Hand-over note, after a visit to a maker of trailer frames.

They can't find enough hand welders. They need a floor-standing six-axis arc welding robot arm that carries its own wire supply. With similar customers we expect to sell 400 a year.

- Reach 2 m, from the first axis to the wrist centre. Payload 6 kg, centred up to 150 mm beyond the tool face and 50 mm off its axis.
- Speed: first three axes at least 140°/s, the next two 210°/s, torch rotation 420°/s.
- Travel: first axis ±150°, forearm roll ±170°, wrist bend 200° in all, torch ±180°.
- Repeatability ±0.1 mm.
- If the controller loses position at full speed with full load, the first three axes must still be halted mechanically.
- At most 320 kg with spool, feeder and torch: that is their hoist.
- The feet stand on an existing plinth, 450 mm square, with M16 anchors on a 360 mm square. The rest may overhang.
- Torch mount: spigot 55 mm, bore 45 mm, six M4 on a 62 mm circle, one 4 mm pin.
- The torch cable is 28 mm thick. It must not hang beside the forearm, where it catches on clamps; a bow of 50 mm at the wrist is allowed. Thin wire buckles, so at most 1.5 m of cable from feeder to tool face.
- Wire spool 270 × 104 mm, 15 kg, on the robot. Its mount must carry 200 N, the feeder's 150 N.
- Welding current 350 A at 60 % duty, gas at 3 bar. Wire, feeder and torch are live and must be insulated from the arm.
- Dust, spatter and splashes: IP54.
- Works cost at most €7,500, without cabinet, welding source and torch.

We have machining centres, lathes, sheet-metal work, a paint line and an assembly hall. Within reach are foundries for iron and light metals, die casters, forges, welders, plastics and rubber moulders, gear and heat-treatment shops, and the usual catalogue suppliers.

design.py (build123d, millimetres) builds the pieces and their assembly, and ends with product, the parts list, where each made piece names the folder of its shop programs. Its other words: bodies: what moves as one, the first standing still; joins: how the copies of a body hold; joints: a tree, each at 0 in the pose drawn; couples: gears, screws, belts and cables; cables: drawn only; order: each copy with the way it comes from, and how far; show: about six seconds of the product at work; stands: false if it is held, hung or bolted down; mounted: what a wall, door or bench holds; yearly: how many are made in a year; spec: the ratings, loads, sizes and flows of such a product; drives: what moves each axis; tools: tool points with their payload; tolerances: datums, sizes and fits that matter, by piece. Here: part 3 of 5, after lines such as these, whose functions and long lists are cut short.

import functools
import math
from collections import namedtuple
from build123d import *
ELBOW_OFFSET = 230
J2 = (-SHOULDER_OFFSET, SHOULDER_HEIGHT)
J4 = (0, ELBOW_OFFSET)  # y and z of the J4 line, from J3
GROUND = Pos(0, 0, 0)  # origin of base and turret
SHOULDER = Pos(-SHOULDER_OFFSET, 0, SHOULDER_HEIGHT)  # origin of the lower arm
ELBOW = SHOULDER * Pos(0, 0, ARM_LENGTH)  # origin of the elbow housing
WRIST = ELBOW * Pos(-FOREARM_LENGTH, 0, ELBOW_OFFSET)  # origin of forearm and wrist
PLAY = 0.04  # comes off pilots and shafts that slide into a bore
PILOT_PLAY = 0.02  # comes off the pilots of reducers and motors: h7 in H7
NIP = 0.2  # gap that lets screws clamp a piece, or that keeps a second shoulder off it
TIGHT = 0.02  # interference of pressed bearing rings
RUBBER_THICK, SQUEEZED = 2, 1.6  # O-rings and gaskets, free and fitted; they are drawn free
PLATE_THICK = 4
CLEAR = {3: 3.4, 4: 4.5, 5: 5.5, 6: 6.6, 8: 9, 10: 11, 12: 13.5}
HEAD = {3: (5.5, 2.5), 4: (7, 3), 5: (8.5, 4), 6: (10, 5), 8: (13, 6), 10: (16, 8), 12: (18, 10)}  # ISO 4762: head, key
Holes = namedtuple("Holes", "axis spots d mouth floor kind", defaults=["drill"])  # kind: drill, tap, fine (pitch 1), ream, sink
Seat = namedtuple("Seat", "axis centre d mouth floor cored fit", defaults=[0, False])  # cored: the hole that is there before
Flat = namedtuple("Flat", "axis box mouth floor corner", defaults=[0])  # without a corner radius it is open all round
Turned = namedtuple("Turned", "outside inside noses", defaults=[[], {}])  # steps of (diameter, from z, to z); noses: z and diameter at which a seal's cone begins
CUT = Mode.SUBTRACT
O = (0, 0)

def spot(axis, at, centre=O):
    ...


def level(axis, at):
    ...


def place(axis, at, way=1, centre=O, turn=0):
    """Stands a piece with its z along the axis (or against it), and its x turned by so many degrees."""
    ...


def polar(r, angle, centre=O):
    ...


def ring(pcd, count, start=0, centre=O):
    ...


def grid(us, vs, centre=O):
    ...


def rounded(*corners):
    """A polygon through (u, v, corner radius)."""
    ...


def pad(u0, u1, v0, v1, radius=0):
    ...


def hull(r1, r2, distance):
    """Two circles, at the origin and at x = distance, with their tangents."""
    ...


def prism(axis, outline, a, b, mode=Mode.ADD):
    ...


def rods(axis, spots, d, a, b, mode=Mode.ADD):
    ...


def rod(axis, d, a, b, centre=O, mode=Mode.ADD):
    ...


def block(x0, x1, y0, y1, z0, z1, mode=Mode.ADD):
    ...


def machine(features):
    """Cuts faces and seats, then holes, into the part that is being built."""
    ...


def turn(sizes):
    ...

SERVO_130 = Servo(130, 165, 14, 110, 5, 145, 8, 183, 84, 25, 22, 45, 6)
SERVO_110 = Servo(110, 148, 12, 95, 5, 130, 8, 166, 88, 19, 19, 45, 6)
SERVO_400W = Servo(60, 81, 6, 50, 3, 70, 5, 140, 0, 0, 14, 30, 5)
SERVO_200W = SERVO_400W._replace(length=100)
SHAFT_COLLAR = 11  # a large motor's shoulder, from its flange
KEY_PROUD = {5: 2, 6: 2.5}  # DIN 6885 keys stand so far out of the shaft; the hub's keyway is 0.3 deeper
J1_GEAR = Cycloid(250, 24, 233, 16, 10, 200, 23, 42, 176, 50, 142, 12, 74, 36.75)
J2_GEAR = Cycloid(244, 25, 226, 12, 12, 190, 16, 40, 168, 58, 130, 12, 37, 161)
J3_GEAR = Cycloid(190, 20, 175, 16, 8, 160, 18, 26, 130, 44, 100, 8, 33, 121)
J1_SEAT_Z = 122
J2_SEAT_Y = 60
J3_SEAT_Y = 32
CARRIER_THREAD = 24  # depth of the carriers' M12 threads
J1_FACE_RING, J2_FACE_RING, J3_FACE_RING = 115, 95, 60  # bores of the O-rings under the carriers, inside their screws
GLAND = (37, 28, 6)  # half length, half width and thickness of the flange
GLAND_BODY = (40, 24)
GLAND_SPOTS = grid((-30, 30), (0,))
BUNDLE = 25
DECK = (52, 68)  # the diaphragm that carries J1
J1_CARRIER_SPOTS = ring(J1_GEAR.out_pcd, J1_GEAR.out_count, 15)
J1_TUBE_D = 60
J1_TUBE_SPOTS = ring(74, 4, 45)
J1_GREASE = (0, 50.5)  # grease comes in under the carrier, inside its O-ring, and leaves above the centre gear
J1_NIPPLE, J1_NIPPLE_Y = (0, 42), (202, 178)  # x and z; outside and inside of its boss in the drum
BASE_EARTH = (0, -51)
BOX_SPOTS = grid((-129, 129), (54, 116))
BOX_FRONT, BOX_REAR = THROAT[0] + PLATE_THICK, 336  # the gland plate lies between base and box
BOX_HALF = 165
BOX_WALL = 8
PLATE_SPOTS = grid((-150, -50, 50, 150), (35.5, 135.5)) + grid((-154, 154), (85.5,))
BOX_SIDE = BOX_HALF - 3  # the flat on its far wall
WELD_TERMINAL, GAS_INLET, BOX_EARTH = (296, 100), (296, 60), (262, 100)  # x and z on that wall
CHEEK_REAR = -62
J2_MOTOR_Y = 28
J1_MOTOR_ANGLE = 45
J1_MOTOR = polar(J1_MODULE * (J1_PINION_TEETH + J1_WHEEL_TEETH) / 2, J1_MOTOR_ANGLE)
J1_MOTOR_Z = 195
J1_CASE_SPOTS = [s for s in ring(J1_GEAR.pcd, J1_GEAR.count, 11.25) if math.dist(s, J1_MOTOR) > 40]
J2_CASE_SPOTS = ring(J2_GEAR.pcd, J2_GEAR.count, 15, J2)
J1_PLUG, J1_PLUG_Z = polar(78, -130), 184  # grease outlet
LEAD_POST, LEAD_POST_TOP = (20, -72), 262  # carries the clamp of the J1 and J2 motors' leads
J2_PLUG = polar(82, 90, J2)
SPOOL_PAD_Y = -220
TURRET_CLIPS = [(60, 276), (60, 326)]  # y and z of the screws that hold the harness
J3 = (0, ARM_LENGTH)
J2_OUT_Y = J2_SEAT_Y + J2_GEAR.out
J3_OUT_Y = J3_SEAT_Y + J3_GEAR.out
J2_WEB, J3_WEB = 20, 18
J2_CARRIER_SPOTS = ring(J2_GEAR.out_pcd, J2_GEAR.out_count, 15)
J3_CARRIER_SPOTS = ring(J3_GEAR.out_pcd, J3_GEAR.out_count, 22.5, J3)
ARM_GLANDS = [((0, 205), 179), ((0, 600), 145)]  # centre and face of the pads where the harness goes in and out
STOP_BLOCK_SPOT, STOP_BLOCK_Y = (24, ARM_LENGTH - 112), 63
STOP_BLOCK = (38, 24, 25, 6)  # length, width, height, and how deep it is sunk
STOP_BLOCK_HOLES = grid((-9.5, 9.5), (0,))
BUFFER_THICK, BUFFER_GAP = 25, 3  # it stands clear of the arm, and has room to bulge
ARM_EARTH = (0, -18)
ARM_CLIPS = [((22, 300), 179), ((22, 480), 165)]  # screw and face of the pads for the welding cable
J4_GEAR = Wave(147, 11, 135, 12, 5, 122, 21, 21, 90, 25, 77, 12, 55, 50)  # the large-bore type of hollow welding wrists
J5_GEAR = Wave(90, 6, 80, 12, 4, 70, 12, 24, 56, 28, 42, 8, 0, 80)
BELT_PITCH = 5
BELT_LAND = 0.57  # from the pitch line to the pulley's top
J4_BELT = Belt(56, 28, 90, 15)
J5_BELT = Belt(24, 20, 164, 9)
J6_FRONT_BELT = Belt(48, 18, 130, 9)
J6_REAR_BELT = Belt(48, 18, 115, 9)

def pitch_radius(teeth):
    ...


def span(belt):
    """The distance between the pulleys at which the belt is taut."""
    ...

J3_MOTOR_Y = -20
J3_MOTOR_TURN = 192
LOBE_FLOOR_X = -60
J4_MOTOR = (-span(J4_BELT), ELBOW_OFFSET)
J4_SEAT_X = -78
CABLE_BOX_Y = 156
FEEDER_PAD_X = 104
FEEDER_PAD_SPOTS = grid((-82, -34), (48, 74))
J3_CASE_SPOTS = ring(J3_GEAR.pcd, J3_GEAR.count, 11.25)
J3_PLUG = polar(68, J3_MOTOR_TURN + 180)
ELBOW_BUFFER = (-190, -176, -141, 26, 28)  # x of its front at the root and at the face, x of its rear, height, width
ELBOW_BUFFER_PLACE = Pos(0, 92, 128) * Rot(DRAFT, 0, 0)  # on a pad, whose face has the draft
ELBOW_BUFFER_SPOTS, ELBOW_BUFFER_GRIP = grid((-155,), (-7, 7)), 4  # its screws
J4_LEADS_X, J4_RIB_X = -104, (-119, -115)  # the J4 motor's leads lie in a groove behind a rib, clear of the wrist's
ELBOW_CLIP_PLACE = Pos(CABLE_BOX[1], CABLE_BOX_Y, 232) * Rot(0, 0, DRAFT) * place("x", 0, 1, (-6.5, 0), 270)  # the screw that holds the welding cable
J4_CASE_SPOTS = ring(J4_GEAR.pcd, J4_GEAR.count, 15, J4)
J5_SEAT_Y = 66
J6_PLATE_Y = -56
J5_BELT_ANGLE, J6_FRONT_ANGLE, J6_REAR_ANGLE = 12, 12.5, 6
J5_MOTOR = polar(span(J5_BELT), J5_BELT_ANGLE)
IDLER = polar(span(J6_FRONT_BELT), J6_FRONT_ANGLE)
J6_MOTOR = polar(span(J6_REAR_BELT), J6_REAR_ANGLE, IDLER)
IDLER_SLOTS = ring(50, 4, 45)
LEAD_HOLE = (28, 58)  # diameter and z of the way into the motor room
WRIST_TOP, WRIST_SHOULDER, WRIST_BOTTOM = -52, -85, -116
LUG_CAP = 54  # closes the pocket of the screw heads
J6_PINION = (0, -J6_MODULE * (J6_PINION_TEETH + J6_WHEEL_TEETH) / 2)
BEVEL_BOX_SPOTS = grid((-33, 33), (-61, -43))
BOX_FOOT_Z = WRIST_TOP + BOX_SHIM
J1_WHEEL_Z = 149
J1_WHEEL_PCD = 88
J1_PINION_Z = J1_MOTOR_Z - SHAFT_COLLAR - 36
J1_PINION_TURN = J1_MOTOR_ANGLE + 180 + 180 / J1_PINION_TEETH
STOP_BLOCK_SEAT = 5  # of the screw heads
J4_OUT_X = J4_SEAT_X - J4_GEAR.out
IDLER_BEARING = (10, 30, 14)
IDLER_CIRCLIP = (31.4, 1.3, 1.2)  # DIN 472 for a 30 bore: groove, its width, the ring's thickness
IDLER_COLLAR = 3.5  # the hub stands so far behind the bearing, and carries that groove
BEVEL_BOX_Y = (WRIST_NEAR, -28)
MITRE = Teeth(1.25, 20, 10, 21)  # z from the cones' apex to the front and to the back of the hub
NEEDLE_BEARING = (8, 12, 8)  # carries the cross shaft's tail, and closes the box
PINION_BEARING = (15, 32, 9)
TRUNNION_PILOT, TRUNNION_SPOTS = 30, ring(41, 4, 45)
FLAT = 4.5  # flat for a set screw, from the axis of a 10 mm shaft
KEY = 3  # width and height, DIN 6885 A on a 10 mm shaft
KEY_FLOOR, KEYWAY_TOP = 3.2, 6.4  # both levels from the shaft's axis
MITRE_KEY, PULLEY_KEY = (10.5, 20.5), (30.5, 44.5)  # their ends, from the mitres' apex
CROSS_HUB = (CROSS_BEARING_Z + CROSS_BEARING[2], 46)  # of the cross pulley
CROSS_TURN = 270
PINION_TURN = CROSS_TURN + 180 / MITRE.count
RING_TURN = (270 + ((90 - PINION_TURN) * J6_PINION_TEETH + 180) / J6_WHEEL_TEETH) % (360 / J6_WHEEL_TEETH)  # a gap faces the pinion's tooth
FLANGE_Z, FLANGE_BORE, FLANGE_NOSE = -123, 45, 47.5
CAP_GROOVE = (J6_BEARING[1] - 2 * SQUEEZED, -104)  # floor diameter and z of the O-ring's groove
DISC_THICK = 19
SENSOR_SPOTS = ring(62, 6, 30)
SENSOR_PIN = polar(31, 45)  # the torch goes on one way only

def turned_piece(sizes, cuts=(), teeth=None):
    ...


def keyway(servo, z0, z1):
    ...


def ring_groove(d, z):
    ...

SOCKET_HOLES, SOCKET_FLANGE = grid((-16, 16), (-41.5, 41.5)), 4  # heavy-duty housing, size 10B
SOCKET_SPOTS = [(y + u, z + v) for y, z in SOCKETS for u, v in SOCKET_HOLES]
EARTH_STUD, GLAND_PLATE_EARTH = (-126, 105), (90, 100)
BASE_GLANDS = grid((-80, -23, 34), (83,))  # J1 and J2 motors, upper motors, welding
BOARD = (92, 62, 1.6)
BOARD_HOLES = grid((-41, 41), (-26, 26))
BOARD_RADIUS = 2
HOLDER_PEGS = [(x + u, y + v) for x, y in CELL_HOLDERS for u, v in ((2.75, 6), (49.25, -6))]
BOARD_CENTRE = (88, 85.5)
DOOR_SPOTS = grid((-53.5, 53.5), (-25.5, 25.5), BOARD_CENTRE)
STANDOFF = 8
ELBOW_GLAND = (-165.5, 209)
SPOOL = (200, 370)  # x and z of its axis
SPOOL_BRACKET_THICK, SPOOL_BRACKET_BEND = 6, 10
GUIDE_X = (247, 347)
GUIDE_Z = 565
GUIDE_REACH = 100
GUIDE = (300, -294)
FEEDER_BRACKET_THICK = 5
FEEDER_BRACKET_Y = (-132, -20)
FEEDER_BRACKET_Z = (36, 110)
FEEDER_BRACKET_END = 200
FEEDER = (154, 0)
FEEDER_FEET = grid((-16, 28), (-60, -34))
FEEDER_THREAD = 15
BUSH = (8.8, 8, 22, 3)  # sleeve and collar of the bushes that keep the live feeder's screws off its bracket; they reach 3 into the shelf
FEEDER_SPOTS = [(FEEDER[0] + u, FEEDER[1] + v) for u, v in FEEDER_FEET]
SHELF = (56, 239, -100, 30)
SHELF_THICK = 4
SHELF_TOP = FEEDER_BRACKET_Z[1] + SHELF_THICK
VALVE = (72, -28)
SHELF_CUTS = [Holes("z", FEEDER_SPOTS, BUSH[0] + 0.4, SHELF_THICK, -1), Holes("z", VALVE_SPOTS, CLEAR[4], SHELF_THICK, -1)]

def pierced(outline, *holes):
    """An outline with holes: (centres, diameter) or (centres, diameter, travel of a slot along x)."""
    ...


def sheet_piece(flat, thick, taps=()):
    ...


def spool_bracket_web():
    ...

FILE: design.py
def spool_bracket_flange():
    root = SPOOL_PAD_Y - SPOOL_BRACKET_THICK - SPOOL_BRACKET_BEND
    end = SPOOL_PAD_Y - SPOOL_BRACKET_THICK - GUIDE_REACH
    return pierced(rounded((GUIDE_X[0], end, 8), (GUIDE_X[1], end, 8), (GUIDE_X[1], root, 0), (GUIDE_X[0], root, 0)), ([GUIDE], 16.5))


def bend(centre, thick, radius, turn):
    """Section of a square bend of that inner radius."""
    with BuildSketch() as quarter:
        Circle(radius + thick)
        Circle(radius, mode=CUT)
        Rectangle(2 * (radius + thick), 2 * (radius + thick), align=(Align.MIN, Align.MIN), mode=Mode.INTERSECT)
    return Pos(*centre) * Rot(0, 0, turn) * quarter.face()


def make_spool_bracket():
    t, r = SPOOL_BRACKET_THICK, SPOOL_BRACKET_BEND
    with BuildPart() as bracket:
        prism("y", spool_bracket_web(), SPOOL_PAD_Y, SPOOL_PAD_Y - t)
        prism("x", bend((SPOOL_PAD_Y - t - r, GUIDE_Z - t - r), t, r, 0), *GUIDE_X)
        prism("z", spool_bracket_flange(), GUIDE_Z - t, GUIDE_Z)
    return bracket.part


def feeder_bracket_leg():
    (y0, y1), low, top = FEEDER_BRACKET_Y, FEEDER_BRACKET_Z[0], FEEDER_BRACKET_Z[1] - 2 * FEEDER_BRACKET_THICK
    return pierced(rounded((y0, top, 0), (y0, 60, 6), (y0 + 24, low, 6), (y1, low, 6), (y1, top, 0)), (FEEDER_PAD_SPOTS, CLEAR[6]))


def feeder_bracket_table():
    (y0, y1), root = FEEDER_BRACKET_Y, FEEDER_PAD_X + 2 * FEEDER_BRACKET_THICK
    return pierced(rounded((root, y0, 0), (140, y0, 10), (FEEDER_BRACKET_END, -80, 10), (FEEDER_BRACKET_END, y1, 6), (root, y1, 0)), (FEEDER_SPOTS, BUSH[0] + 0.4, 6))


def make_feeder_bracket():
    t, top = FEEDER_BRACKET_THICK, FEEDER_BRACKET_Z[1]
    with BuildPart() as bracket:
        prism("x", feeder_bracket_leg(), FEEDER_PAD_X, FEEDER_PAD_X + t)
        prism("y", bend((FEEDER_PAD_X + 2 * t, top - 2 * t), t, t, 90), *FEEDER_BRACKET_Y)
        prism("z", feeder_bracket_table(), top - t, top)
    return bracket.part


def shelf_outline():
    return pad(*SHELF, 4)


def make_feeder_shelf():
    return sheet_piece(shelf_outline(), SHELF_THICK, SHELF_CUTS)


def make_battery_board():
    return sheet_piece(pierced(pad(-BOARD[0] / 2, BOARD[0] / 2, -BOARD[1] / 2, BOARD[1] / 2, BOARD_RADIUS), (BOARD_HOLES, 3.2), (HOLDER_PEGS, 2.6)), BOARD[2])


# ---------------------------------------------------------------- spool guard (z = 0 lies on the bracket)
GUARD_R = 167
GUARD_DEPTH = 119
GUARD_WALL = 2.4  # 3 mm sheet, thinned by the draw
GUARD_CORNER = 28
GUARD_DRAFT = 3
GUARD_TURN = 23
GUARD_GAP = Flat("y", (-80, 80, 34, GUARD_DEPTH + 10), -GUARD_R, -134, 9)  # for the hand that loads the spool
GUARD_HOLE = Holes("z", [O], CLEAR[12], 0, GUARD_WALL + 1)
GUARD_WIRE = (25, 68, 24)  # angle, z and diameter of the hole for the wire


def guard_section(wall, depth=GUARD_DEPTH):
    r = lambda z: GUARD_R - wall - (GUARD_DEPTH - z) * math.tan(math.radians(GUARD_DRAFT))
    return Plane.XZ * rounded((0, wall, 0), (r(wall), wall, GUARD_CORNER - wall), (r(depth), depth, 0), (0, depth, 0))


def make_spool_guard():
    angle, z, d = GUARD_WIRE
    with BuildPart() as guard:
        revolve(guard_section(0), Axis.Z)
        revolve(guard_section(GUARD_WALL, GUARD_DEPTH + 1), Axis.Z, mode=CUT)
        machine([GUARD_GAP, GUARD_HOLE])
        with Locations(Plane((*polar(GUARD_R - 3, angle), z), z_dir=(*polar(1, angle), 0))):
            Cylinder(d / 2, 20, mode=CUT)
    return guard.part


# ---------------------------------------------------------------- bought: motors (the flange's face is z = 0, the shaft looks up)
def servo_case(m, plugs, fins=0):
    """plugs: boxes (turn, from radius, to radius, width, from z, to z), the sockets with their keyed plugs."""
    half, screws = m.frame / 2, ring(m.pcd, 4, 45)
    with BuildPart() as case:
        with BuildSketch(mode=Mode.PRIVATE) as outline:
            Rectangle(m.frame, m.frame)
            Circle(m.corner / 2, mode=Mode.INTERSECT)
        prism("z", outline.sketch, 0, -m.length)
        rods("z", ring(m.pcd + m.screw, 4, 45), 3.2 * m.screw, -m.flange, -m.length - 1, CUT)  # room for the screws and their key
        rods("z", screws, CLEAR[m.screw], 1, -m.flange - 1, CUT)
        rod("z", m.pilot - PILOT_PLAY, 0, m.pilot_h)
        if m.cap:
            for quarter in range(4):  # ribs of the stator's case
                grooves = [Rot(0, 0, 90 * quarter) * pad(half - 2, half + 1, v - 2.5, v + 2.5) for v in (-30, -21, 21, 30)]
                extrude([Pos(0, 0, -m.flange - 4) * g for g in grooves], amount=m.length - m.flange - 20, dir=(0, 0, -1), mode=CUT)
            revolve(Plane.XZ * rounded((0, -m.length, 0), (half - 9, -m.length, 0), (half - 9, -m.length - 7, 2), (m.cap / 2, -m.length - 7, 0),
                                       (m.cap / 2, -m.length - m.cap_h, 4), (0, -m.length - m.cap_h, 0)), Axis.Z)
            tie_bolts = ring(m.frame + 6, 4, 59)
            rods("z", tie_bolts, 8, -m.length, -m.length - 5)
            rods("z", tie_bolts, 4, -m.length - 2, -m.length - 6, CUT)
            if fins:
                rod("z", 6, 1.5 - m.length - m.cap_h, -m.length - m.cap_h - 1, mode=CUT)  # dimple in the encoder's cap
            for k in range(fins):
                prism("z", Rot(0, 0, 360 * k / fins) * pad(m.cap / 2 - 4, m.cap / 2 + 1, -2, 2), -m.length - 10, -m.length - m.cap_h - 1, CUT)
        else:
            for z0, z1, inset in ((0.45 * m.length, m.length + 1, 1.2), (0.8 * m.length, 0.8 * m.length + 1.2, 2)):  # the brake is slimmer than the stator; joint of the encoder
                with BuildSketch(level("z", -z0)) as waist:
                    Rectangle(m.frame + 2, m.frame + 2)
                    Rectangle(m.frame - 2 * inset, m.frame - 2 * inset, mode=CUT)
                extrude(amount=z0 - z1, mode=CUT)
            rods("x", grid((-14, 14), (7 - m.length,)), 5, -half, 3 - half, CUT)  # screws of the encoder's cover
            rods("z", grid((-16, 16), (-16, 16)), 5, -m.length + 2, -m.length - 1, CUT)
        for angle, r0, r1, width, z0, z1 in plugs:
            prism("z", Rot(0, 0, angle) * pad(r0, r1, -width / 2, width / 2, 2), z0, z1)
        rod("z", m.shaft + 8.6 if m.cap else m.shaft + 0.4, m.pilot_h + 1, -m.length * 0.7, mode=CUT)
    return case.part


def servo_shaft(m):
    with BuildPart() as shaft:
        turn(Turned([(m.shaft + 8, -m.length * 0.7 + 0.3, SHAFT_COLLAR), (m.shaft - PLAY / 2, SHAFT_COLLAR, m.shaft_l)] if m.cap else [(m.shaft - PLAY / 2, -m.length * 0.7 + 0.3, m.shaft_l)]))
        key = m.key / 2 - 0.01
        prism("x", pad(-key, key, SHAFT_COLLAR + 2, m.shaft_l - 2, key - 0.1), m.shaft / 2 - 2, m.shaft / 2 + KEY_PROUD[m.key])
        if m.cap:
            rod("z", 6, m.shaft_l - 16, m.shaft_l + 1, mode=CUT)
    return shaft.part


def make_j1_motor():
    return servo_case(SERVO_130, [(0, 60, 104, 34, -62, -98), (90, 30, 62, 40, -183, -205)])


def make_j2_motor():
    return servo_case(SERVO_130, [(90, 60, 104, 34, -34, -70), (0, 30, 72, 24, -183, -205)])


def make_j3_motor():
    return servo_case(SERVO_110, [(0, 50, 76, 44, -56, -82), (0, 50, 70, 26, -98, -122)], fins=24)


def make_j4_motor():
    # It has flying leads, whose keyed couplers lie in the cable box and are drawn as part of the cables
    z = J4_LEADS_X - LOBE_FLOOR_X
    return servo_case(SERVO_400W, [(0, 28, 33, 18, z + 9, z - 9)])


def make_wrist_motor():
    return servo_case(SERVO_200W, [(0, 27, 36, 18, -70, -82), (0, 27, 36, 14, -85, -95)])


# ---------------------------------------------------------------- bought: reducers
def cycloid_case(g):
    with BuildPart() as case:
        turn(Turned([(g.body - PILOT_PLAY, -g.below, 0), (g.flange, 0, g.thick), (g.body, g.thick, g.above)], [(g.carrier + 0.2, -g.below, g.above)]))
        rods("z", ring(g.pcd, g.count, 180 / g.count), CLEAR[g.screw], -1, g.thick + 1, CUT)
        ring_groove(g.body - 2 * SQUEEZED, -O_RING_Z)
    return case.part


O_RING_Z = 8


def o_ring(bore):
    with BuildPart() as cord:
        Torus((bore + RUBBER_THICK) / 2, RUBBER_THICK / 2)
    return cord.part


def cycloid_carrier(g):
    back, crank = 10 - g.below, (g.carrier - g.bore) / 2 - 8
    with BuildPart() as carrier:
        race = [(g.bore, back, 14.9), (g.bore + 6, 14.9, 24.1), (g.bore, 24.1, g.out)]  # the hollow one carries its own input sleeve
        turn(Turned([(g.carrier - PILOT_PLAY, back, g.out)], race if g is J1_GEAR else [(g.bore, back, g.out)]))
        rods("z", ring(g.bore + crank + 1, 3), crank, back - 5, back)  # spur gears of the three crankshafts
        rods("z", ring(g.out_pcd, g.out_count, 180 / g.out_count), 12, g.out - CARRIER_THREAD, g.out + 1, CUT)
    return carrier.part


INPUT_WEB = (36, 42)  # from the motor's collar: the web that the end screw draws on


def cycloid_input(g, m, start):
    a, b = (start + z for z in INPUT_WEB)
    with BuildPart() as gear:
        turn(Turned([(g.bore - 0.2, start, g.out - 14)], [(m.shaft, start, a), (CLEAR[6], a, b), (m.shaft, b, g.out - 14)]))
        keyway(m, start - 1, a - 1)
    return gear.part


J1_SLEEVE_Z = J1_SEAT_Z - J1_WHEEL_Z


def make_j1_sleeve():
    z = J1_SLEEVE_Z
    with BuildPart() as sleeve:
        turn(Turned([(72 - PILOT_PLAY, z - 4, z), (104, z, z + 8), (J1_GEAR.bore - 0.2, z + 8, 15), (J1_GEAR.bore + 5.8, 15, 24)], [(64, z - 4, 24)]))
        rods("z", ring(J1_WHEEL_PCD, 6), 6, z - 1, z + 9, CUT)
    return sleeve.part


WAVE_THREAD = 12
J4_INPUT = (78, 67, -29)  # input end of the J4 reducer: diameter, screw circle, z
J4_SLEEVE = 60  # its hollow shaft, which fills the bore of a size 32 wave bearing


def wave_case(g):
    with BuildPart() as case:
        turn(Turned([(g.body, -g.below, -g.thick), (g.flange, -g.thick, 0), (g.body - PILOT_PLAY, 0, g.above)], [(J4_SLEEVE + 0.2 if g.bore else 10.2, -g.below, 2), (g.output + 0.2, 2, g.above)]))
        rods("z", ring(g.pcd, g.count, 180 / g.count), CLEAR[g.screw], 1, -g.thick - 1, CUT)
    return case.part

def wave_output(g):
    with BuildPart() as output:
        turn(Turned([(g.output - PILOT_PLAY, 2.1, g.out)], [(J4_SLEEVE + 0.2 if g.bore else 10.2, 2.1, g.out)]))
        rods("z", ring(g.out_pcd, g.out_count, 180 / g.out_count), 5, g.out - WAVE_THREAD, g.out + 1, CUT)
    return output.part


def make_j4_input():
    d, pcd, z = J4_INPUT
    with BuildPart() as shaft:
        turn(Turned([(60 - PLAY, z - 3, z), (d, z, -J4_GEAR.below - 0.1), (J4_SLEEVE, -J4_GEAR.below - 0.1, 12)], [(J4_GEAR.bore, z - 3, 12)]))
        rods("z", ring(pcd, 6), 4, z - 1, z + 6.5, CUT)
    return shaft.part


def make_j5_input():
    with BuildPart() as shaft:
        turn(Turned([(10, -34, 20)]))
        block(-6, -FLAT, -5, 5, -35, -J5_GEAR.below - 2, CUT)
    return shaft.part


# ---------------------------------------------------------------- bought: belts, pulleys and mitre gears
HUB = (26, 7)  # diameter and length
PULLEY_FLANGE = 1.5


def toothed_rim(teeth, width, z, flanges=2):
    """A driven pulley has a flange on its inner side only, so that the slack belt slides on."""
    r = pitch_radius(teeth) - BELT_LAND
    with BuildSketch() as rim:
        Circle(r)
        with PolarLocations(r - 0.6, teeth):
            Circle(1.6, mode=CUT)
    prism("z", rim.sketch, z + PULLEY_FLANGE, z + PULLEY_FLANGE + width + 1)
    for at in (z, z + PULLEY_FLANGE + width + 1)[:flanges]:
        rod("z", 2 * r + 5, at, at + PULLEY_FLANGE)


def motor_pulley(teeth, width):
    with BuildPart() as pulley:
        toothed_rim(teeth, width, HUB[1])
        rod("z", HUB[0], 0, HUB[1])
        rod("z", SERVO_400W.shaft, -1, 40, mode=CUT)
        keyway(SERVO_400W, -1, 40)
        rod("x", 4, 0, -HUB[0], (0, HUB[1] / 2), CUT)
    return pulley.part


def make_j4_pulley():
    with BuildPart() as pulley:
        toothed_rim(J4_BELT.driven, J4_BELT.width, 0, 1)
        rod("z", 60, -1, 30, mode=CUT)
        rod("z", J4_INPUT[0], 7, 30, mode=CUT)
        rods("z", ring(J4_INPUT[1], 6), CLEAR[4], -1, 8, CUT)
    return pulley.part


def make_j5_pulley():
    with BuildPart() as pulley:
        toothed_rim(J5_BELT.driven, J5_BELT.width, HUB[1], 1)
        rod("z", HUB[0], 0, HUB[1])
        rod("z", 10, -1, 30, mode=CUT)
        rod("x", 4, 0, -HUB[0], (0, HUB[1] / 2), CUT)
    return pulley.part


def make_idler_pulley():
    with BuildPart() as pulley:
        toothed_rim(J6_REAR_BELT.driven, J6_REAR_BELT.width, 3, 1)
        toothed_rim(J6_FRONT_BELT.driver, J6_FRONT_BELT.width, 17)
        rod("z", 38, -IDLER_COLLAR, 17)  # the hub runs on past the bearing: a wall of 4 and a web of 3 carry the small rim
        rod("z", IDLER_BEARING[1] - TIGHT, -IDLER_COLLAR - 1, IDLER_BEARING[2], mode=CUT)
        rod("z", IDLER_CIRCLIP[0], -IDLER_CIRCLIP[1], 0, mode=CUT)  # web and circlip shut the bearing in
        rod("z", 18, 0, 40, mode=CUT)
        rods("z", IDLER_SLOTS, 11, 0, 17, CUT)  # the key reaches the seat's screws through these
    return pulley.part


def make_cross_pulley():
    """z from the mitres' apex; its hub reaches into the trunnion, to the bearing's inner ring."""
    rim, (start, end) = OUTER_BELT_Y + J6_PINION[1], CROSS_HUB
    with BuildPart() as pulley:
        toothed_rim(J6_FRONT_BELT.driven, J6_FRONT_BELT.width, rim, 1)
        rod("z", 64, rim + 5, rim + 20, mode=CUT)
        rod("z", 14.5, start, start + 2)
        rod("z", 21, start + 2, end)
        rod("z", 10, start - 1, end + 1, mode=CUT)
        block(0, -KEYWAY_TOP, -KEY / 2, KEY / 2, start - 1, end + 1, CUT)
        rods("z", ring(44, 4, 45), 14, start, end, CUT)  # the key reaches the trunnion's screws through these
    return pulley.part


def belt_lean(belt):
    return math.asin((pitch_radius(belt.driven) - pitch_radius(belt.driver)) / span(belt))


def first_tooth(belt, groove):
    """How far along the upper run a tooth lies, when the driven pulley has a groove at that angle."""
    return (math.pi / 2 - belt_lean(belt) - math.radians(groove)) * pitch_radius(belt.driven) % BELT_PITCH


def driver_turn(belt, heading, driven_turn):
    """The angle at which the driving pulley meshes."""
    a = belt_lean(belt)
    rest = (first_tooth(belt, driven_turn - heading) - span(belt) * math.cos(a)) % BELT_PITCH
    return heading + math.degrees(math.pi / 2 - a - rest / pitch_radius(belt.driver))


def toothed_belt(belt, groove):
    """The driven pulley is at the origin, the driver on +x."""
    r1, r2, c, a = pitch_radius(belt.driven), pitch_radius(belt.driver), span(belt), belt_lean(belt)
    run, wrap = c * math.cos(a), r2 * (math.pi - 2 * a)

    def point(s, h):
        s %= belt.teeth * BELT_PITCH
        if s < run:
            return (r1 + h) * math.sin(a) + s * math.cos(a), (r1 + h) * math.cos(a) - s * math.sin(a)
        if s < run + wrap:
            return polar(r2 + h, math.degrees(math.pi / 2 - a - (s - run) / r2), (c, 0))
        if s < 2 * run + wrap:
            s -= run + wrap
            return c + (r2 + h) * math.sin(a) - s * math.cos(a), -(r2 + h) * math.cos(a) - s * math.sin(a)
        return polar(r1 + h, math.degrees(a - math.pi / 2 - (s - 2 * run - wrap) / r1))

    tooth = [(-1.45, 0), (-0.85, 1.85), (0.85, 1.85), (1.45, 0)]
    inside = [(*point(first_tooth(belt, groove) + k * BELT_PITCH + u, 0.03 - BELT_LAND - depth), 0) for k in range(belt.teeth) for u, depth in tooth]
    with BuildPart() as loop:
        prism("z", Face(hull(r1 + 1.2, r2 + 1.2, c).outer_wire(), [Wire.make_polygon(inside)]), -belt.width / 2, belt.width / 2)
    return loop.part


J4_ROTOR_TURN = driver_turn(J4_BELT, 180, 0)
J5_ROTOR_TURN = driver_turn(J5_BELT, J5_BELT_ANGLE, 270)
IDLER_TURN = driver_turn(J6_FRONT_BELT, J6_FRONT_ANGLE, CROSS_TURN)
J6_ROTOR_TURN = driver_turn(J6_REAR_BELT, J6_REAR_ANGLE, IDLER_TURN)
J4_BELT_X = J4_SEAT_X - J4_INPUT[2]  # where the toothed rims begin
OUTER_BELT_Y, INNER_BELT_Y = 87, 73


def make_mitre_gear():
    m, r, small = MITRE.module, MITRE.module * MITRE.count / 2, 0.69
    on_back = lambda h, side: Vector(r + h / math.sqrt(2), side, r - h / math.sqrt(2))
    flank = [(-1.5 * m, 0.9 * m), (-0.5 * m, 0.9 * m), (0, 0.78 * m), (0.5 * m, 0.6 * m), (m, 0.36 * m)]  # height over the pitch cone, half thickness
    heel = [on_back(h, t) for h, t in flank] + [on_back(h, -t) for h, t in flank[::-1]]
    tooth = Solid.make_loft([Wire.make_polygon([p * k for p in heel]) for k in (small + 0.005, 0.995)], ruled=True)
    root, back = on_back(-1.25 * m, 0), on_back(-2.2 * m, 0)
    with BuildPart() as gear:
        revolve(Plane.XZ * rounded((5, MITRE.z0, 0), (small * back.X - 0.4, MITRE.z0, 0), (small * root.X, small * root.Z, 0), (root.X, root.Z, 0), (back.X, back.Z, 0),
                                   (9.5, back.Z + 1, 0), (9.5, MITRE.z1, 0), (5, MITRE.z1, 0)), Axis.Z)
        with PolarLocations(0, MITRE.count):
            add(tooth)
        block(0, -KEYWAY_TOP, -KEY / 2, KEY / 2, 0, MITRE.z1 + 1, CUT)
    return gear.part


def parallel_key(a, b):
    with BuildPart() as key:
        with BuildSketch():
            SlotOverall(b - a, KEY)
        extrude(amount=KEY)
        chamfer(key.faces().sort_by(Axis.Z)[0].edges() + key.faces().sort_by(Axis.Z)[-1].edges(), 0.2)
    return key.part


# ---------------------------------------------------------------- bought: bearings, seals and fasteners
def bearing_ring(size, outer):
    # The row of balls or rollers is drawn as a band on the inner ring, which runs in the outer ring's raceway
    bore, outside, width = size
    small = bore <= 15  # their cages and seals lie below the rings' faces
    split, rim = bore + (outside - bore) * (0.32 if small else 0.5), outside - 0.22 * (outside - bore)
    race, a, b = split + 0.2 * (outside - bore), 0.3 * width, 0.7 * width
    if not outer:
        return turned_piece(Turned([(split, 0, a), (race, a, b), (split, b, width)], [(bore, 0, width)]))
    face, play = 1.2 * small, PLAY / 2
    inside = [(split + 0.1, face, a - play), (race + 0.1, a - play, b + play), (split + 0.1, b + play, width - face)]
    return turned_piece(Turned([(outside, 0, width)], [(rim, 0, face), *inside, (rim, width - face, width)] if small else inside))


def make_needle_bearing():
    # Cup and needles are drawn as one
    bore, outside, width = NEEDLE_BEARING
    return turned_piece(Turned([(outside, 0, width)]), [Seat("z", O, bore + PLAY / 2, width, 0.5)])


def make_circlip(groove, _, thick):
    lugs = [polar(groove / 2 - 2.4, a) for a in (245, 295)]
    with BuildPart() as circlip:
        rod("z", groove, 0, thick)
        rod("z", groove - 4.5, -1, 2, (0, -0.55), CUT)
        rods("z", lugs, 4.7, 0, thick)
        rods("z", lugs, 2, -1, 2, CUT)
        block(-2.65, 2.65, -groove, 0, -1, 2, CUT)
    return circlip.part


def lip_seal(shaft, outside, width):
    # Drawn as fitted; free, the rim is 0.3 larger and the lip 1.5 smaller
    a, b = shaft / 2, outside / 2
    with BuildPart() as seal:
        revolve(Plane.XZ * rounded((a + 1.5, 0, 0), (b, 0, 0), (b, width, 0), (b - 2, width, 0), (b - 2, 2, 0), (a + 3.5, 2, 0), (a + 3.5, width - 1, 0), (a + 1, width - 1, 0), (a, width - 2.5, 0), (a, width - 3, 0)), Axis.Z)
    return seal.part


@functools.cache
def cap_screw(size, length):
    head, key = HEAD[size]
    with BuildPart() as screw:
        revolve(Plane.XZ * rounded((0, -length, 0), (size * 0.42, -length, 0), (size / 2, size * 0.08 - length, 0), (size / 2, 0, 0), (head / 2, 0, 0),
                                   (head / 2, 0.9 * size, 0), (head / 2 - 0.1 * size, size, 0), (0, size, 0)), Axis.Z)
        with BuildSketch(level("z", size)):
            RegularPolygon(key / 2, 6, major_radius=False)
        extrude(amount=-0.55 * size, mode=CUT)
    return screw.part


def make_end_screw():
    with BuildPart() as screw:
        revolve(Plane.XZ * rounded((0, -8, 0), (1.6, -8, 0), (2, -7.5, 0), (2, 0, 0), (3.8, 0, 0), (3.8, 0.4, 0), (2.6, 2.2, 2), (0, 2.2, 0)), Axis.Z)
        hexagon(2.5, 0.9, 3, CUT)
    return screw.part


def set_screw(size, length):
    with BuildPart() as screw:
        turn(Turned([(size, -length, 0)]))
        hexagon(size / 2, -1.95, 1, CUT)
    return screw.part


def washer(bore, outside, thick):
    with BuildPart() as disc:
        rod("z", outside, 0, thick)
        rod("z", bore, -1, thick + 1, mode=CUT)
    return disc.part


LOCK_WASHER, EARTH_LUG = 0.6, (0.8, 15, 4.6)  # thickness; the lug's thickness, length and barrel


def make_earth_lug():
    thick, length, barrel = EARTH_LUG
    with BuildPart() as lug:
        prism("z", hull(5, barrel / 2 - 0.5, 8), 0, thick)
        rod("x", barrel, 7, length, (0, barrel / 2 - 0.1))
        rod("z", 5.3, -1, 2, mode=CUT)
    return lug.part


def make_earth_nut():
    with BuildPart() as nut:
        hexagon(8, 0, 4.7)
        rod("z", 5, -1, 6, mode=CUT)
    return nut.part


def hexagon(across, z0, z1, mode=Mode.ADD):
    with BuildSketch() as outline:
        RegularPolygon(across / 2, 6, major_radius=False)
    prism("z", outline.sketch, z0, z1, mode)


def make_grease_plug():
    with BuildPart() as plug:
        turn(Turned([(10, -8, 0), (14, 0, 3)]))
        hexagon(5, -2, 4, CUT)
    return plug.part


def make_standoff():
    with BuildPart() as post:
        hexagon(5.5, 0, STANDOFF)
        rod("z", 3, -PLATE_THICK, 0)
        rod("z", 3, STANDOFF - 6, STANDOFF + 1, mode=CUT)
    return post.part


def make_buffer():
    length, width, height, _ = STOP_BLOCK
    with BuildPart() as buffer:
        block((length - NIP) / 2, (length - NIP) / 2 + BUFFER_THICK, -width / 2, width / 2, BUFFER_GAP, height)
        fillet(buffer.faces().sort_by(Axis.X)[-1].edges().filter_by(Axis.Z), 3)
    return buffer.part


def stop_bumper(d, height, size, stud):
    with BuildPart() as bumper:
        rod("z", d, 0, height)
        fillet(bumper.edges().sort_by(Axis.Z)[-1], 3)
        rod("z", size, -stud, 0)
    return bumper.part


def make_elbow_buffer():
    root, toe, back, height, wide = ELBOW_BUFFER
    with BuildPart() as buffer:
        prism("y", rounded((root, 0, 0), (toe, -height, 5), (back, -height, 2), (back, 0, 0)), -wide / 2, wide / 2)
        rods("y", grid((-176, -168), (-5,)), 3, -wide, wide, CUT)
        rods("z", ELBOW_BUFFER_SPOTS, CLEAR[4], 1, -height, CUT)
        rods("z", ELBOW_BUFFER_SPOTS, 7.6, -ELBOW_BUFFER_GRIP, -height - 1, CUT)
    return buffer.part


GREASE_NIPPLE_D = 10  # thread, major diameter
GREASE_NIPPLE_DEEP = 5.5  # length of the thread
GREASE_NIPPLE_AF = 11  # hexagon, across flats
GREASE_NIPPLE_BODY = 3  # height of the hexagon
GREASE_NIPPLE_ANGLE = 0  # the head's lean from the thread's axis
GREASE_NIPPLE_Z = 3  # height at which the head's axis leaves the thread's
GREASE_NIPPLE_OUT = 0  # along the head's axis to its foot
GREASE_NIPPLE_HEAD = 6.5  # diameter of the head's bead, which the coupler grips


def make_grease_nipple_nipple():
    lean = math.radians(GREASE_NIPPLE_ANGLE)
    along = (math.sin(lean), 0, math.cos(lean))
    with BuildPart() as nipple:
        Cylinder(GREASE_NIPPLE_D / 2, GREASE_NIPPLE_DEEP, align=(Align.CENTER, Align.CENTER, Align.MAX))
        chamfer(nipple.edges().group_by(Axis.Z)[0], 0.6)
        with BuildSketch():
            RegularPolygon(GREASE_NIPPLE_AF / 2, 6, major_radius=False, rotation=30)  # a flat faces +x
        extrude(amount=GREASE_NIPPLE_BODY)
        with BuildSketch(Plane(origin=(0, 0, GREASE_NIPPLE_Z), x_dir=(along[2], 0, -along[0]), z_dir=(0, -1, 0))):  # half the head
            f = GREASE_NIPPLE_OUT
            Polygon((0, 0), (3, 0), (3, f), (2.45, f + 1.4), (2.45, f + 2.8), (GREASE_NIPPLE_HEAD / 2, f + 3.8), (GREASE_NIPPLE_HEAD / 2, f + 4.9), (1.6, f + 7.5), (0, f + 7.5), align=None)
        revolve(axis=Axis((0, 0, GREASE_NIPPLE_Z), along))
        with Locations(Plane(origin=(0, 0, GREASE_NIPPLE_Z), x_dir=(along[2], 0, -along[0]), z_dir=along).offset(GREASE_NIPPLE_OUT + 7.5)):
            Cylinder(1, 1, mode=Mode.SUBTRACT)
            with Locations((0, 0, -0.9)):
                Sphere(0.9)  # the ball that closes it
        with Locations((0, 0, -GREASE_NIPPLE_DEEP)):
            Cylinder(1.25, GREASE_NIPPLE_DEEP + GREASE_NIPPLE_Z, align=(Align.CENTER, Align.CENTER, Align.MIN), mode=Mode.SUBTRACT)
    return nipple.part


HOSE_ELBOW = (18, 12)  # reach and height of its outlet


def make_hose_elbow():
    reach, height = HOSE_ELBOW
    with BuildPart() as elbow:
        rod("z", 10, -8, height + 5.5)
        hexagon(12, 0, 5)
        rod("x", 9, 0, reach, (0, height))
        rod("z", 4, -9, height + 2.5, mode=CUT)
        rod("x", 3.8, 0, reach + 1, (0, height), CUT)
    return elbow.part


CLIP = (BUNDLE, 15.3, 22)  # bundle, height of its axis, from there to the screw
LEAD_CLIP = (20, 12.8, 20)


def p_clip(bundle, height, reach):
    """Its screw hole is at the origin; the bundle runs along y."""
    with BuildPart() as clip:
        rod("y", 2 * height, -7.5, 7.5, (-reach, height + 0.01))
        block(-reach, 7.5, -7.5, 7.5, 0, 2)
        rod("y", bundle, -8, 8, (-reach, height), CUT)
        rod("z", 6.4, -1, 3, mode=CUT)
    return clip.part


def make_lug_cap():
    # A cup plug, oversize as in DIN 443.
    return turned_piece(Turned([(LUG_CAP + 0.2, 0, 7.5)]), [Seat("z", O, LUG_CAP - 2.6, 7.5, 2)])


def make_cable_gland():
    # Its rubber insert has a hole for each cable, and is drawn as one bore
    length, width, thick = GLAND
    with BuildPart() as gland:
        prism("z", pad(-length, length, -width, width, width - 1), 0, thick)
        rod("z", GLAND_BODY[0], -PLATE_THICK, GLAND_BODY[1])
        rod("z", BUNDLE, -PLATE_THICK - 1, GLAND_BODY[1] + 1, mode=CUT)
        rods("z", GLAND_SPOTS, CLEAR[4], -1, thick + 1, CUT)
    return gland.part


BUSH_PLACES = grid((-4.5, 4.5), (4.5, -4.5))


def make_lead_bush():
    # Two round ribs seal in the cored hole. Each lead has a hole of its own, which closes on it when the bush is pressed in.
    with BuildPart() as bush:
        turn(Turned([(LEAD_HOLE[0] + 5, -3, 0), (LEAD_HOLE[0], 0, 16)]))
        with Locations((0, 0, 5), (0, 0, 12)):
            Torus(LEAD_HOLE[0] / 2 - 0.8, 2)
        rods("z", BUSH_PLACES, 6, -3, 17, CUT)
    return bush.part


def make_insulating_bush():
    sleeve, length, collar, thick = BUSH
    return turned_piece(Turned([(collar, -thick, 0), (sleeve, 0, length)], [(6.2, -thick, length)]))


def make_socket():
    with BuildPart() as socket:
        prism("z", pad(-21.5, 21.5, -46.5, 46.5, 4), 0, SOCKET_FLANGE)
        prism("z", pad(-21, 21, -36.5, 36.5, 4), SOCKET_FLANGE, 28)
        for side in (1, -1):  # locking levers
            prism("z", Face(pad(-26, 26, *sorted((side * 8, side * 51)), 3).outer_wire(), [pad(-20, 20, *sorted((side * 12, side * 47)), 2).outer_wire()]), 14, 22)
        prism("z", pad(-16.5, 16.5, -31, 31, 3), -16, 0)
        prism("z", pad(-17, 17, -32, 32, 2), 12, 29, CUT)
        block(12, 18, 26, 33, 12, 26)  # key
        rods("z", grid((-8, 0, 8), range(-21, 22, 14)), 2.5, 12, 22)  # some of the pins
        rods("z", SOCKET_HOLES, CLEAR[4], -1, SOCKET_FLANGE + 1, CUT)
    return socket.part


def bulkhead(thread, across, outer, inner, bore, thick):
    """A fitting through a plate: its hexagon lies on z = 0, the thread points down."""
    with BuildPart() as fitting:
        hexagon(across, 0, 6)
        rod("z", outer[0], 6, outer[1])
        rod("z", thread, -thick - 9, 0)
        rod("z", inner[0], -inner[1], -thick - 9)
        rod("z", bore, -inner[1] - 1, outer[1] + 1, mode=CUT)
    return fitting.part


def make_weld_terminal():
    return bulkhead(22, 30, (26, 30), (18, 30), 11, BOX_SIDE - BOX_HALF + BOX_WALL)


def make_gas_inlet():
    return bulkhead(14, 19, (8, 26), (8, 26), 5, BOX_SIDE - BOX_HALF + BOX_WALL)


def make_wire_guide():
    return bulkhead(16, 22, (14, 16), (15, 24), 4, SPOOL_BRACKET_THICK)


def dowel(d, length):
    return turned_piece(Turned([(d, 0, length)]))


def thin_nut(thread, across):
    with BuildPart() as nut:
        hexagon(across, 0, 6)
        rod("z", thread, -1, 7, mode=CUT)
    return nut.part


# ---------------------------------------------------------------- bought: spool holder, feeder and torch
SPOOL_D, SPOOL_WIDTH, SPOOL_BORE = 270, 104, 50.5  # the least bore of ISO 544
SPOOL_Z = 10


def make_spindle():
    return turned_piece(Turned([(70, 0, 6), (24, 6, 100)]), [Holes("z", [O], 12, 0, 22, "tap")])


def make_spool_hub():
    top = SPOOL_Z + SPOOL_WIDTH
    return turned_piece(Turned([(90, 6, SPOOL_Z), (SPOOL_BORE - 0.5, SPOOL_Z, top - 1), (48, top - 1, top + 11)], [(24.2, 6, top + 11)]))


def make_spool_nut():
    with BuildPart() as nut:
        rod("z", 72, 0, 17)
        fillet(nut.edges().sort_by(Axis.Z)[-1], 3)
        rod("z", 48, -1, 13, mode=CUT)
    return nut.part


def make_spool():
    with BuildPart() as spool:
        turn(Turned([(SPOOL_D, 0, SPOOL_WIDTH)], [(SPOOL_BORE, 0, SPOOL_WIDTH)]))
        revolve(Plane.XZ * pad(72, 73, SPOOL_WIDTH - 1, SPOOL_WIDTH + 1), Axis.Z, mode=CUT)  # where the wire meets the core
    return spool.part


FEEDER_AXIS = 93  # over its foot
WIRE_Z = ELBOW_OFFSET - SHELF_TOP
TENSIONERS, TENSIONER_Z = grid((-67, 67), (0,)), 166
FEEDER_PLUGS, FEEDER_PLUG_Y = [((-44, 106), 22), ((-48, 74), 14)], 42  # angled lug of the welding cable, and the control plug: x, z and size


def make_feeder():
    centre = (0, FEEDER_AXIS)
    with BuildPart() as feeder:
        block(-58, 62, -72, 26, 0, 11)
        block(-40, 40, -66, 26, 11, 40)
        drum = rounded((0, 28, 0), (70, 28, 4), (70, -68, 0), (81, -68, 2), (81, -80, 2), (70, -80, 0), (70, -102, 3), (0, -102, 0))
        revolve(Pos(0, 0, FEEDER_AXIS) * Rot(0, 90, 0) * drum, Axis((0, 0, FEEDER_AXIS), (0, 1, 0)))
        rods("y", grid((-31, 31), (0,), centre), 13, -103, -94, CUT)  # brush caps
        rods("z", TENSIONERS, 12, 100, TENSIONER_Z)
        rods("z", TENSIONERS, 8, TENSIONER_Z, TENSIONER_Z + 16)
        rod("x", 36, -95, -55, (0, WIRE_Z))  # socket of the torch cable
        rod("x", 16, 55, 82, (0, WIRE_Z))  # wire inlet
        for (x, z), size in FEEDER_PLUGS:
            prism("y", Pos(x, z) * pad(-size / 2, size / 2, -size / 2, size / 2, 2), 27, FEEDER_PLUG_Y + size / 2)
        rod("x", 2, -96, 83, (0, WIRE_Z), CUT)
        rods("z", FEEDER_FEET, 6, -1, FEEDER_THREAD, CUT)
    return feeder.part


def make_tension_knob():
    with BuildPart() as knob:
        rod("z", 23, 0, 30)
        fillet(knob.edges().sort_by(Axis.Z)[-1], 3)
        rod("z", 8, -1, 20, mode=CUT)
    return knob.part


def make_gas_valve():
    with BuildPart() as valve:
        block(-12, 12, -13, 13, 0, 30)
        rod("z", 16, 30, 36)
        prism("x", pad(-12, 12, 33, 57, 5), -36, 14)
        rod("x", 8, -58, 24, (0, 42))  # hose tails
        rods("z", grid((0,), (-8, 8)), 4, -1, 9, CUT)
    return valve.part


NECK = (21, -327, 90, 42)  # diameter, z where the bend begins, its radius and angle; z from the flange's face
NECK_END = Location(Plane((NECK[2] * (1 - math.cos(math.radians(NECK[3]))), 0, NECK[1] - NECK[2] * math.sin(math.radians(NECK[3]))), z_dir=spot("y", 0, polar(1, NECK[3] - 90))))
TORCH_BORE = 8


def make_shock_sensor():
    top = -DISC_THICK
    with BuildPart() as sensor:
        revolve(Plane.XZ * rounded((0, top - 3.3, 0), (27.5, top - 3.3, 0), (27.5, top, 0), (42.5, top, 1.5), (42.5, -66, 0), (45.5, -66, 1), (45.5, -86, 1), (41, -89, 0), (41, -110, 2),
                                   (25, -124, 0), (25, -127, 0), (26.5, -128, 0), (26.5, -135, 0), (22, -135, 0), (22, -137, 0), (0, -137, 0)), Axis.Z)
        rod("z", 30, top + 5, -60, mode=CUT)  # socket of the torch cable
        rod("z", TORCH_BORE, -59, -140, mode=CUT)
        rods("z", SENSOR_SPOTS, CLEAR[4], top + 1, top - 11, CUT)
        rods("z", SENSOR_SPOTS, 8, top - 10, -130, CUT)
        rod("z", 4 + PILOT_PLAY, top + 1, top - 5, SENSOR_PIN, CUT)
    return sensor.part


def make_neck_nut():
    with BuildPart() as nut:
        revolve(Plane.XZ * rounded((NECK[0] / 2, -137, 0), (27, -137, 2), (27, -176, 2), (22, -180, 0), (22, -197, 2), (NECK[0] / 2, -197, 0)), Axis.Z)
        rods("z", ring(58, 8), 8, -136, -178, CUT)
    return nut.part


def make_torch_neck():
    d, start, radius, angle = NECK
    with BuildPart() as neck:
        with BuildLine(Plane.XZ):
            Line((0, -137), (0, start))
            JernArc((0, start), (0, -1), radius, angle)
        with BuildSketch(level("z", -137)):
            Circle(d / 2)
            Circle(TORCH_BORE / 2, mode=CUT)
        sweep()
    return neck.part


def make_nozzle_holder():
    return turned_piece(Turned([(25, 0, 44)], [(TORCH_BORE, 0, 44)]))


def make_nozzle_insulator():
    return turned_piece(Turned([(25, 44, 60)], [(TORCH_BORE, 44, 60)]))


def make_gas_nozzle():
    with BuildPart() as nozzle:
        revolve(Plane.XZ * rounded((9.5, 60, 0), (12.5, 60, 0), (12.5, 86, 0), (10, 102, 0), (8, 102, 0)), Axis.Z)
    return nozzle.part


def make_contact_tip():
    with BuildPart() as tip:
        turn(Turned([(TORCH_BORE, 44, 96), (5, 96, 103), (1.2, 103, 116)]))
        rods("z", ring(TORCH_BORE, 3), 3, 43, 70, CUT)  # gas ways
    return tip.part


# ---------------------------------------------------------------- where the units stand
J1_GEAR_AT = GROUND * place("z", J1_SEAT_Z, -1)
J2_GEAR_AT = GROUND * place("y", J2_SEAT_Y, 1, J2)
J3_GEAR_AT = ELBOW * place("y", J3_SEAT_Y)
J4_GEAR_AT = ELBOW * place("x", J4_SEAT_X, -1, J4)
J5_GEAR_AT = WRIST * place("y", J5_SEAT_Y, -1)
J2_INPUT_Z = J2_MOTOR_Y + SHAFT_COLLAR - J2_SEAT_Y
J3_INPUT_Z = J3_MOTOR_Y + SHAFT_COLLAR - J3_SEAT_Y
J1_MOTOR_AT = GROUND * place("z", J1_MOTOR_Z, -1, J1_MOTOR, J1_MOTOR_ANGLE - 90)
J2_MOTOR_AT = GROUND * place("y", J2_MOTOR_Y, 1, J2)
J3_MOTOR_AT = ELBOW * place("y", J3_MOTOR_Y, 1, O, J3_MOTOR_TURN)
J4_MOTOR_AT = ELBOW * place("x", LOBE_FLOOR_X, 1, J4_MOTOR)
J5_MOTOR_AT = WRIST * place("y", J5_SEAT_Y, 1, J5_MOTOR)
J6_MOTOR_AT = WRIST * place("y", J6_PLATE_Y, -1, J6_MOTOR)
J1_WHEEL_AT = GROUND * place("z", J1_WHEEL_Z, 1, O, J1_MOTOR_ANGLE)
J1_PINION_AT = GROUND * place("z", J1_PINION_Z, 1, J1_MOTOR, J1_PINION_TURN)
J4_SHAFT_AT = ELBOW * place("x", J4_OUT_X, -1, J4, 180)
J4_PULLEY_AT = ELBOW * place("x", J4_BELT_X, 1, J4)
J4_DRIVER_AT = ELBOW * place("x", J4_BELT_X - HUB[1], 1, J4_MOTOR, J4_ROTOR_TURN)
J5_PULLEY_AT = WRIST * place("y", OUTER_BELT_Y - HUB[1], 1, O, 270)
J5_DRIVER_AT = WRIST * place("y", OUTER_BELT_Y - HUB[1], 1, J5_MOTOR, J5_ROTOR_TURN)
J6_DRIVER_AT = WRIST * place("y", HUB[1] - INNER_BELT_Y, -1, J6_MOTOR, J6_ROTOR_TURN)
IDLER_SEAT_AT = WRIST * place("y", J6_PLATE_Y, -1, IDLER)
IDLER_AT = WRIST * place("y", 3 - INNER_BELT_Y, -1, IDLER, IDLER_TURN)
CROSS_AT = WRIST * place("y", J6_PINION[1], -1, O, CROSS_TURN)
TRUNNION_AT = WRIST * place("y", BEVEL_BOX_Y[0], -1)
PINION_AT = WRIST * place("z", 0, 1, J6_PINION, PINION_TURN)
PINION_MITRE_AT = WRIST * place("z", 0, -1, J6_PINION, PINION_TURN)
RING_AT = WRIST * Rot(0, 0, RING_TURN)
TOOL = WRIST * Pos(0, 0, FLANGE_Z)
PLATE_AT = GROUND * place("x", BOX_REAR)
EARTH_AT = PLATE_AT * place("z", 0, -1, EARTH_STUD, 270)
# Box, gland plate, base and lower arm are each wired to the earth stud
BONDING_AT = [GROUND * place("y", BOX_HALF - BOX_WALL, -1, BOX_EARTH, 270), GROUND * place("x", BOX_FRONT, 1, GLAND_PLATE_EARTH, 270),
              GROUND * place("z", DECK[0], -1, BASE_EARTH, 270), SHOULDER * place("y", J2_OUT_Y + J2_WEB, 1, ARM_EARTH, 270)]
WELD_TERMINAL_AT, GAS_INLET_AT = (GROUND * place("y", BOX_SIDE, 1, s) for s in (WELD_TERMINAL, GAS_INLET))
DOOR_AT = PLATE_AT * Pos(0, 0, PLATE_THICK + SQUEEZED)
HOSE_ELBOW_AT = [GROUND * place("z", DECK[0], -1, J1_GREASE, 90), GROUND * place("y", J1_NIPPLE_Y[1], -1, J1_NIPPLE)]
STOP_BLOCK_AT = SHOULDER * place("y", STOP_BLOCK_Y, -1, STOP_BLOCK_SPOT)
BOARD_AT = DOOR_AT * place("z", -STANDOFF, -1, BOARD_CENTRE)
GUARD_AT = GROUND * place("y", SPOOL_PAD_Y - SPOOL_BRACKET_THICK, -1, SPOOL, GUARD_TURN)
SPINDLE_AT = GUARD_AT * Pos(0, 0, GUARD_WALL)
GUIDE_AT = GROUND * place("z", GUIDE_Z, 1, GUIDE)
FEEDER_AT = ELBOW * place("z", SHELF_TOP, 1, FEEDER)
VALVE_AT = ELBOW * place("z", SHELF_TOP, 1, VALVE)
PLATE_GLAND_AT = [GROUND * place("x", BOX_FRONT, 1, s, 90) for s in BASE_GLANDS]
ARM_GLAND_AT = [SHOULDER * place("y", y, 1, s) for s, y in ARM_GLANDS]
ELBOW_GLAND_AT = ELBOW * place("y", CABLE_BOX_Y + PLATE_THICK, 1, ELBOW_GLAND)
PLUG_AT = [GROUND * place("z", J1_PLUG_Z, 1, J1_PLUG), GROUND * place("y", J2_MOTOR_Y, -1, J2_PLUG),
           SHOULDER * place("y", J2_OUT_Y + J2_WEB), SHOULDER * place("y", J3_OUT_Y + J3_WEB, 1, J3), ELBOW * place("y", J3_MOTOR_Y, -1, J3_PLUG)]
PLUG_RING = (10.2, 14, 1)
KEY_AT = [shaft * place("x", -KEY_FLOOR, -1, (0, sum(ends) / 2), 90) for shaft, ends in ((PINION_MITRE_AT, MITRE_KEY), (CROSS_AT, MITRE_KEY), (CROSS_AT, PULLEY_KEY))]
END_WASHER_AT = [PINION_AT * Pos(0, 0, -MITRE.z0), CROSS_AT * Pos(0, 0, CROSS_HUB[1])]
SPRING_WASHER = (13, 29, 3)  # keeps the spindle tight when the guard under it creeps
BUSH_AT = [ELBOW * place("z", FEEDER_BRACKET_Z[1] - FEEDER_BRACKET_THICK, 1, s) for s in FEEDER_SPOTS]
# O-rings: bore, and the place of the middle plane
O_RINGS = {
    **{f"{axis} case O-ring": (g.body - 2 * SQUEEZED, at * Pos(0, 0, -O_RING_Z)) for axis, g, at in (("J1", J1_GEAR, J1_GEAR_AT), ("J2", J2_GEAR, J2_GEAR_AT), ("J3", J3_GEAR, J3_GEAR_AT))},
    **{f"{axis} carrier O-ring": (bore, at * Pos(0, 0, g.out + SQUEEZED / 2))
       for axis, bore, g, at in (("J1", J1_FACE_RING, J1_GEAR, J1_GEAR_AT), ("J2", J2_FACE_RING, J2_GEAR, J2_GEAR_AT), ("J3", J3_FACE_RING, J3_GEAR, J3_GEAR_AT))},
    **{f"{axis} motor O-ring": (m.pilot, at * Pos(0, 0, SQUEEZED / 2)) for axis, m, at in (("J1", SERVO_130, J1_MOTOR_AT), ("J2", SERVO_130, J2_MOTOR_AT), ("J3", SERVO_110, J3_MOTOR_AT))},
    "J1 tube O-ring": (J1_TUBE_D, GROUND * Pos(0, 0, DECK[0] + SQUEEZED / 2)),
    "Bearing cap O-ring": (CAP_GROOVE[0], WRIST * Pos(0, 0, CAP_GROOVE[1])),
    "Bevel box O-ring": (PINION_BEARING[1], PINION_AT * Pos(0, 0, WRIST_TOP + SQUEEZED / 2)),
    "Trunnion O-ring": (TRUNNION_PILOT, TRUNNION_AT * Pos(0, 0, -SQUEEZED / 2)),
}
TURRET_CLIP_AT = [GROUND * place("x", CHEEK_REAR, 1, s, 270) for s in TURRET_CLIPS]
ARM_CLIP_AT = [SHOULDER * place("y", y, 1, s, 180) for s, y in ARM_CLIPS]
ELBOW_CLIP_AT = ELBOW * ELBOW_CLIP_PLACE

LEAD_CLIP_AT = GROUND * place("z", LEAD_POST_TOP, 1, LEAD_POST)
ELBOW_BUFFER_AT = ELBOW * ELBOW_BUFFER_PLACE
BOX_SHIM_AT = [WRIST * place("z", z, way, (way * BEVEL_BOX_SPOTS[-1][0], sum(s[1] for s in BEVEL_BOX_SPOTS) / 4), 90 - 90 * way) for z, way in ((WRIST_TOP, 1), (BOX_FOOT_Z, -1))]
belt_middle = lambda belt: PULLEY_FLANGE + (belt.width + 1) / 2

# ---------------------------------------------------------------- screws, ISO 4762
Screws = namedtuple("Screws", "size length places")


def screws(size, length, origin, axis, head, way, spots):
    """The heads bear at that level and look that way."""
    return Screws(size, length, [origin * place(axis, head, way, s) for s in spots])


def gland_screws(length, glands):
    return Screws(4, length, [at * Pos(*s, GLAND[2]) for at in glands for s in GLAND_SPOTS])


def motor_screws(m, length, origin):
    return screws(m.screw, length, origin, "z", -m.flange, -1, ring(m.pcd, 4, 45))


SCREWS = {
    "J1 carrier screw": screws(12, 40, GROUND, "z", DECK[0], -1, J1_CARRIER_SPOTS),
    "J1 tube screw": screws(5, 12, GROUND, "z", DECK[0] - 5, -1, J1_TUBE_SPOTS),
    "Base gland screw": gland_screws(10, PLATE_GLAND_AT),
    "Box screw": screws(6, 20, GROUND, "x", BOX_FRONT + BOX_WALL, 1, BOX_SPOTS),
    "Connector plate screw": screws(4, 10, PLATE_AT, "z", PLATE_THICK, 1, PLATE_SPOTS),
    "Socket screw": screws(4, 8, PLATE_AT, "z", PLATE_THICK + SOCKET_FLANGE, 1, SOCKET_SPOTS),
    "Earth screw": screws(5, 12, PLATE_AT, "z", PLATE_THICK + 1, 1, [EARTH_STUD]),
    "Bonding screw": Screws(5, 6, [at * Pos(0, 0, LOCK_WASHER + EARTH_LUG[0]) for at in BONDING_AT]),
    "Door screw": screws(4, 10, DOOR_AT, "z", PLATE_THICK, 1, DOOR_SPOTS),
    "Board screw": screws(3, 6, BOARD_AT, "z", BOARD[2], 1, BOARD_HOLES),
    "J1 case screw": screws(10, 40, GROUND, "z", J1_SEAT_Z - J1_GEAR.thick, -1, J1_CASE_SPOTS),
    "Centre gear screw": screws(6, 20, J1_WHEEL_AT, "z", 12, 1, ring(J1_WHEEL_PCD, 6)),
    "J1 pinion screw": screws(6, 16, J1_PINION_AT, "z", -3, -1, [O]),
    "J1 motor screw": motor_screws(SERVO_130, 25, J1_MOTOR_AT),
    "J2 case screw": screws(12, 55, GROUND, "y", J2_SEAT_Y + J2_GEAR.thick, 1, J2_CASE_SPOTS),
    "J2 motor screw": motor_screws(SERVO_130, 25, J2_MOTOR_AT),
    "J2 input screw": screws(6, 20, J2_GEAR_AT, "z", J2_INPUT_Z + INPUT_WEB[1], 1, [O]),
    "J2 carrier screw": screws(12, 40, SHOULDER, "y", J2_OUT_Y + J2_WEB, 1, J2_CARRIER_SPOTS),
    "Turret clip screw": Screws(6, 12, [at * Pos(0, 0, 2) for at in TURRET_CLIP_AT]),
    "Lead clip screw": Screws(6, 12, [LEAD_CLIP_AT * Pos(0, 0, 2)]),
    "Arm clip screw": Screws(6, 10, [at * Pos(0, 0, 2) for at in ARM_CLIP_AT]),
    "Arm gland screw": gland_screws(12, ARM_GLAND_AT),
    "Stop block screw": screws(8, 25, STOP_BLOCK_AT, "z", STOP_BLOCK_SEAT, 1, STOP_BLOCK_HOLES),
    "J3 carrier screw": screws(12, 35, SHOULDER, "y", J3_OUT_Y + J3_WEB, 1, J3_CARRIER_SPOTS),
    "J3 case screw": screws(8, 35, ELBOW, "y", J3_SEAT_Y + J3_GEAR.thick, 1, J3_CASE_SPOTS),
    "J3 motor screw": motor_screws(SERVO_110, 25, J3_MOTOR_AT),
    "J3 input screw": screws(6, 20, J3_GEAR_AT, "z", J3_INPUT_Z + INPUT_WEB[1], 1, [O]),
    "J4 case screw": screws(5, 20, ELBOW, "x", J4_SEAT_X + J4_GEAR.thick, 1, J4_CASE_SPOTS),
    "J4 pulley screw": screws(4, 12, J4_PULLEY_AT, "z", 7, 1, ring(J4_INPUT[1], 6)),
    "J4 shaft screw": screws(5, 20, J4_SHAFT_AT, "z", 10, 1, ring(J4_GEAR.out_pcd, J4_GEAR.out_count, 15)),
    "J4 motor screw": motor_screws(SERVO_400W, 12, J4_MOTOR_AT),
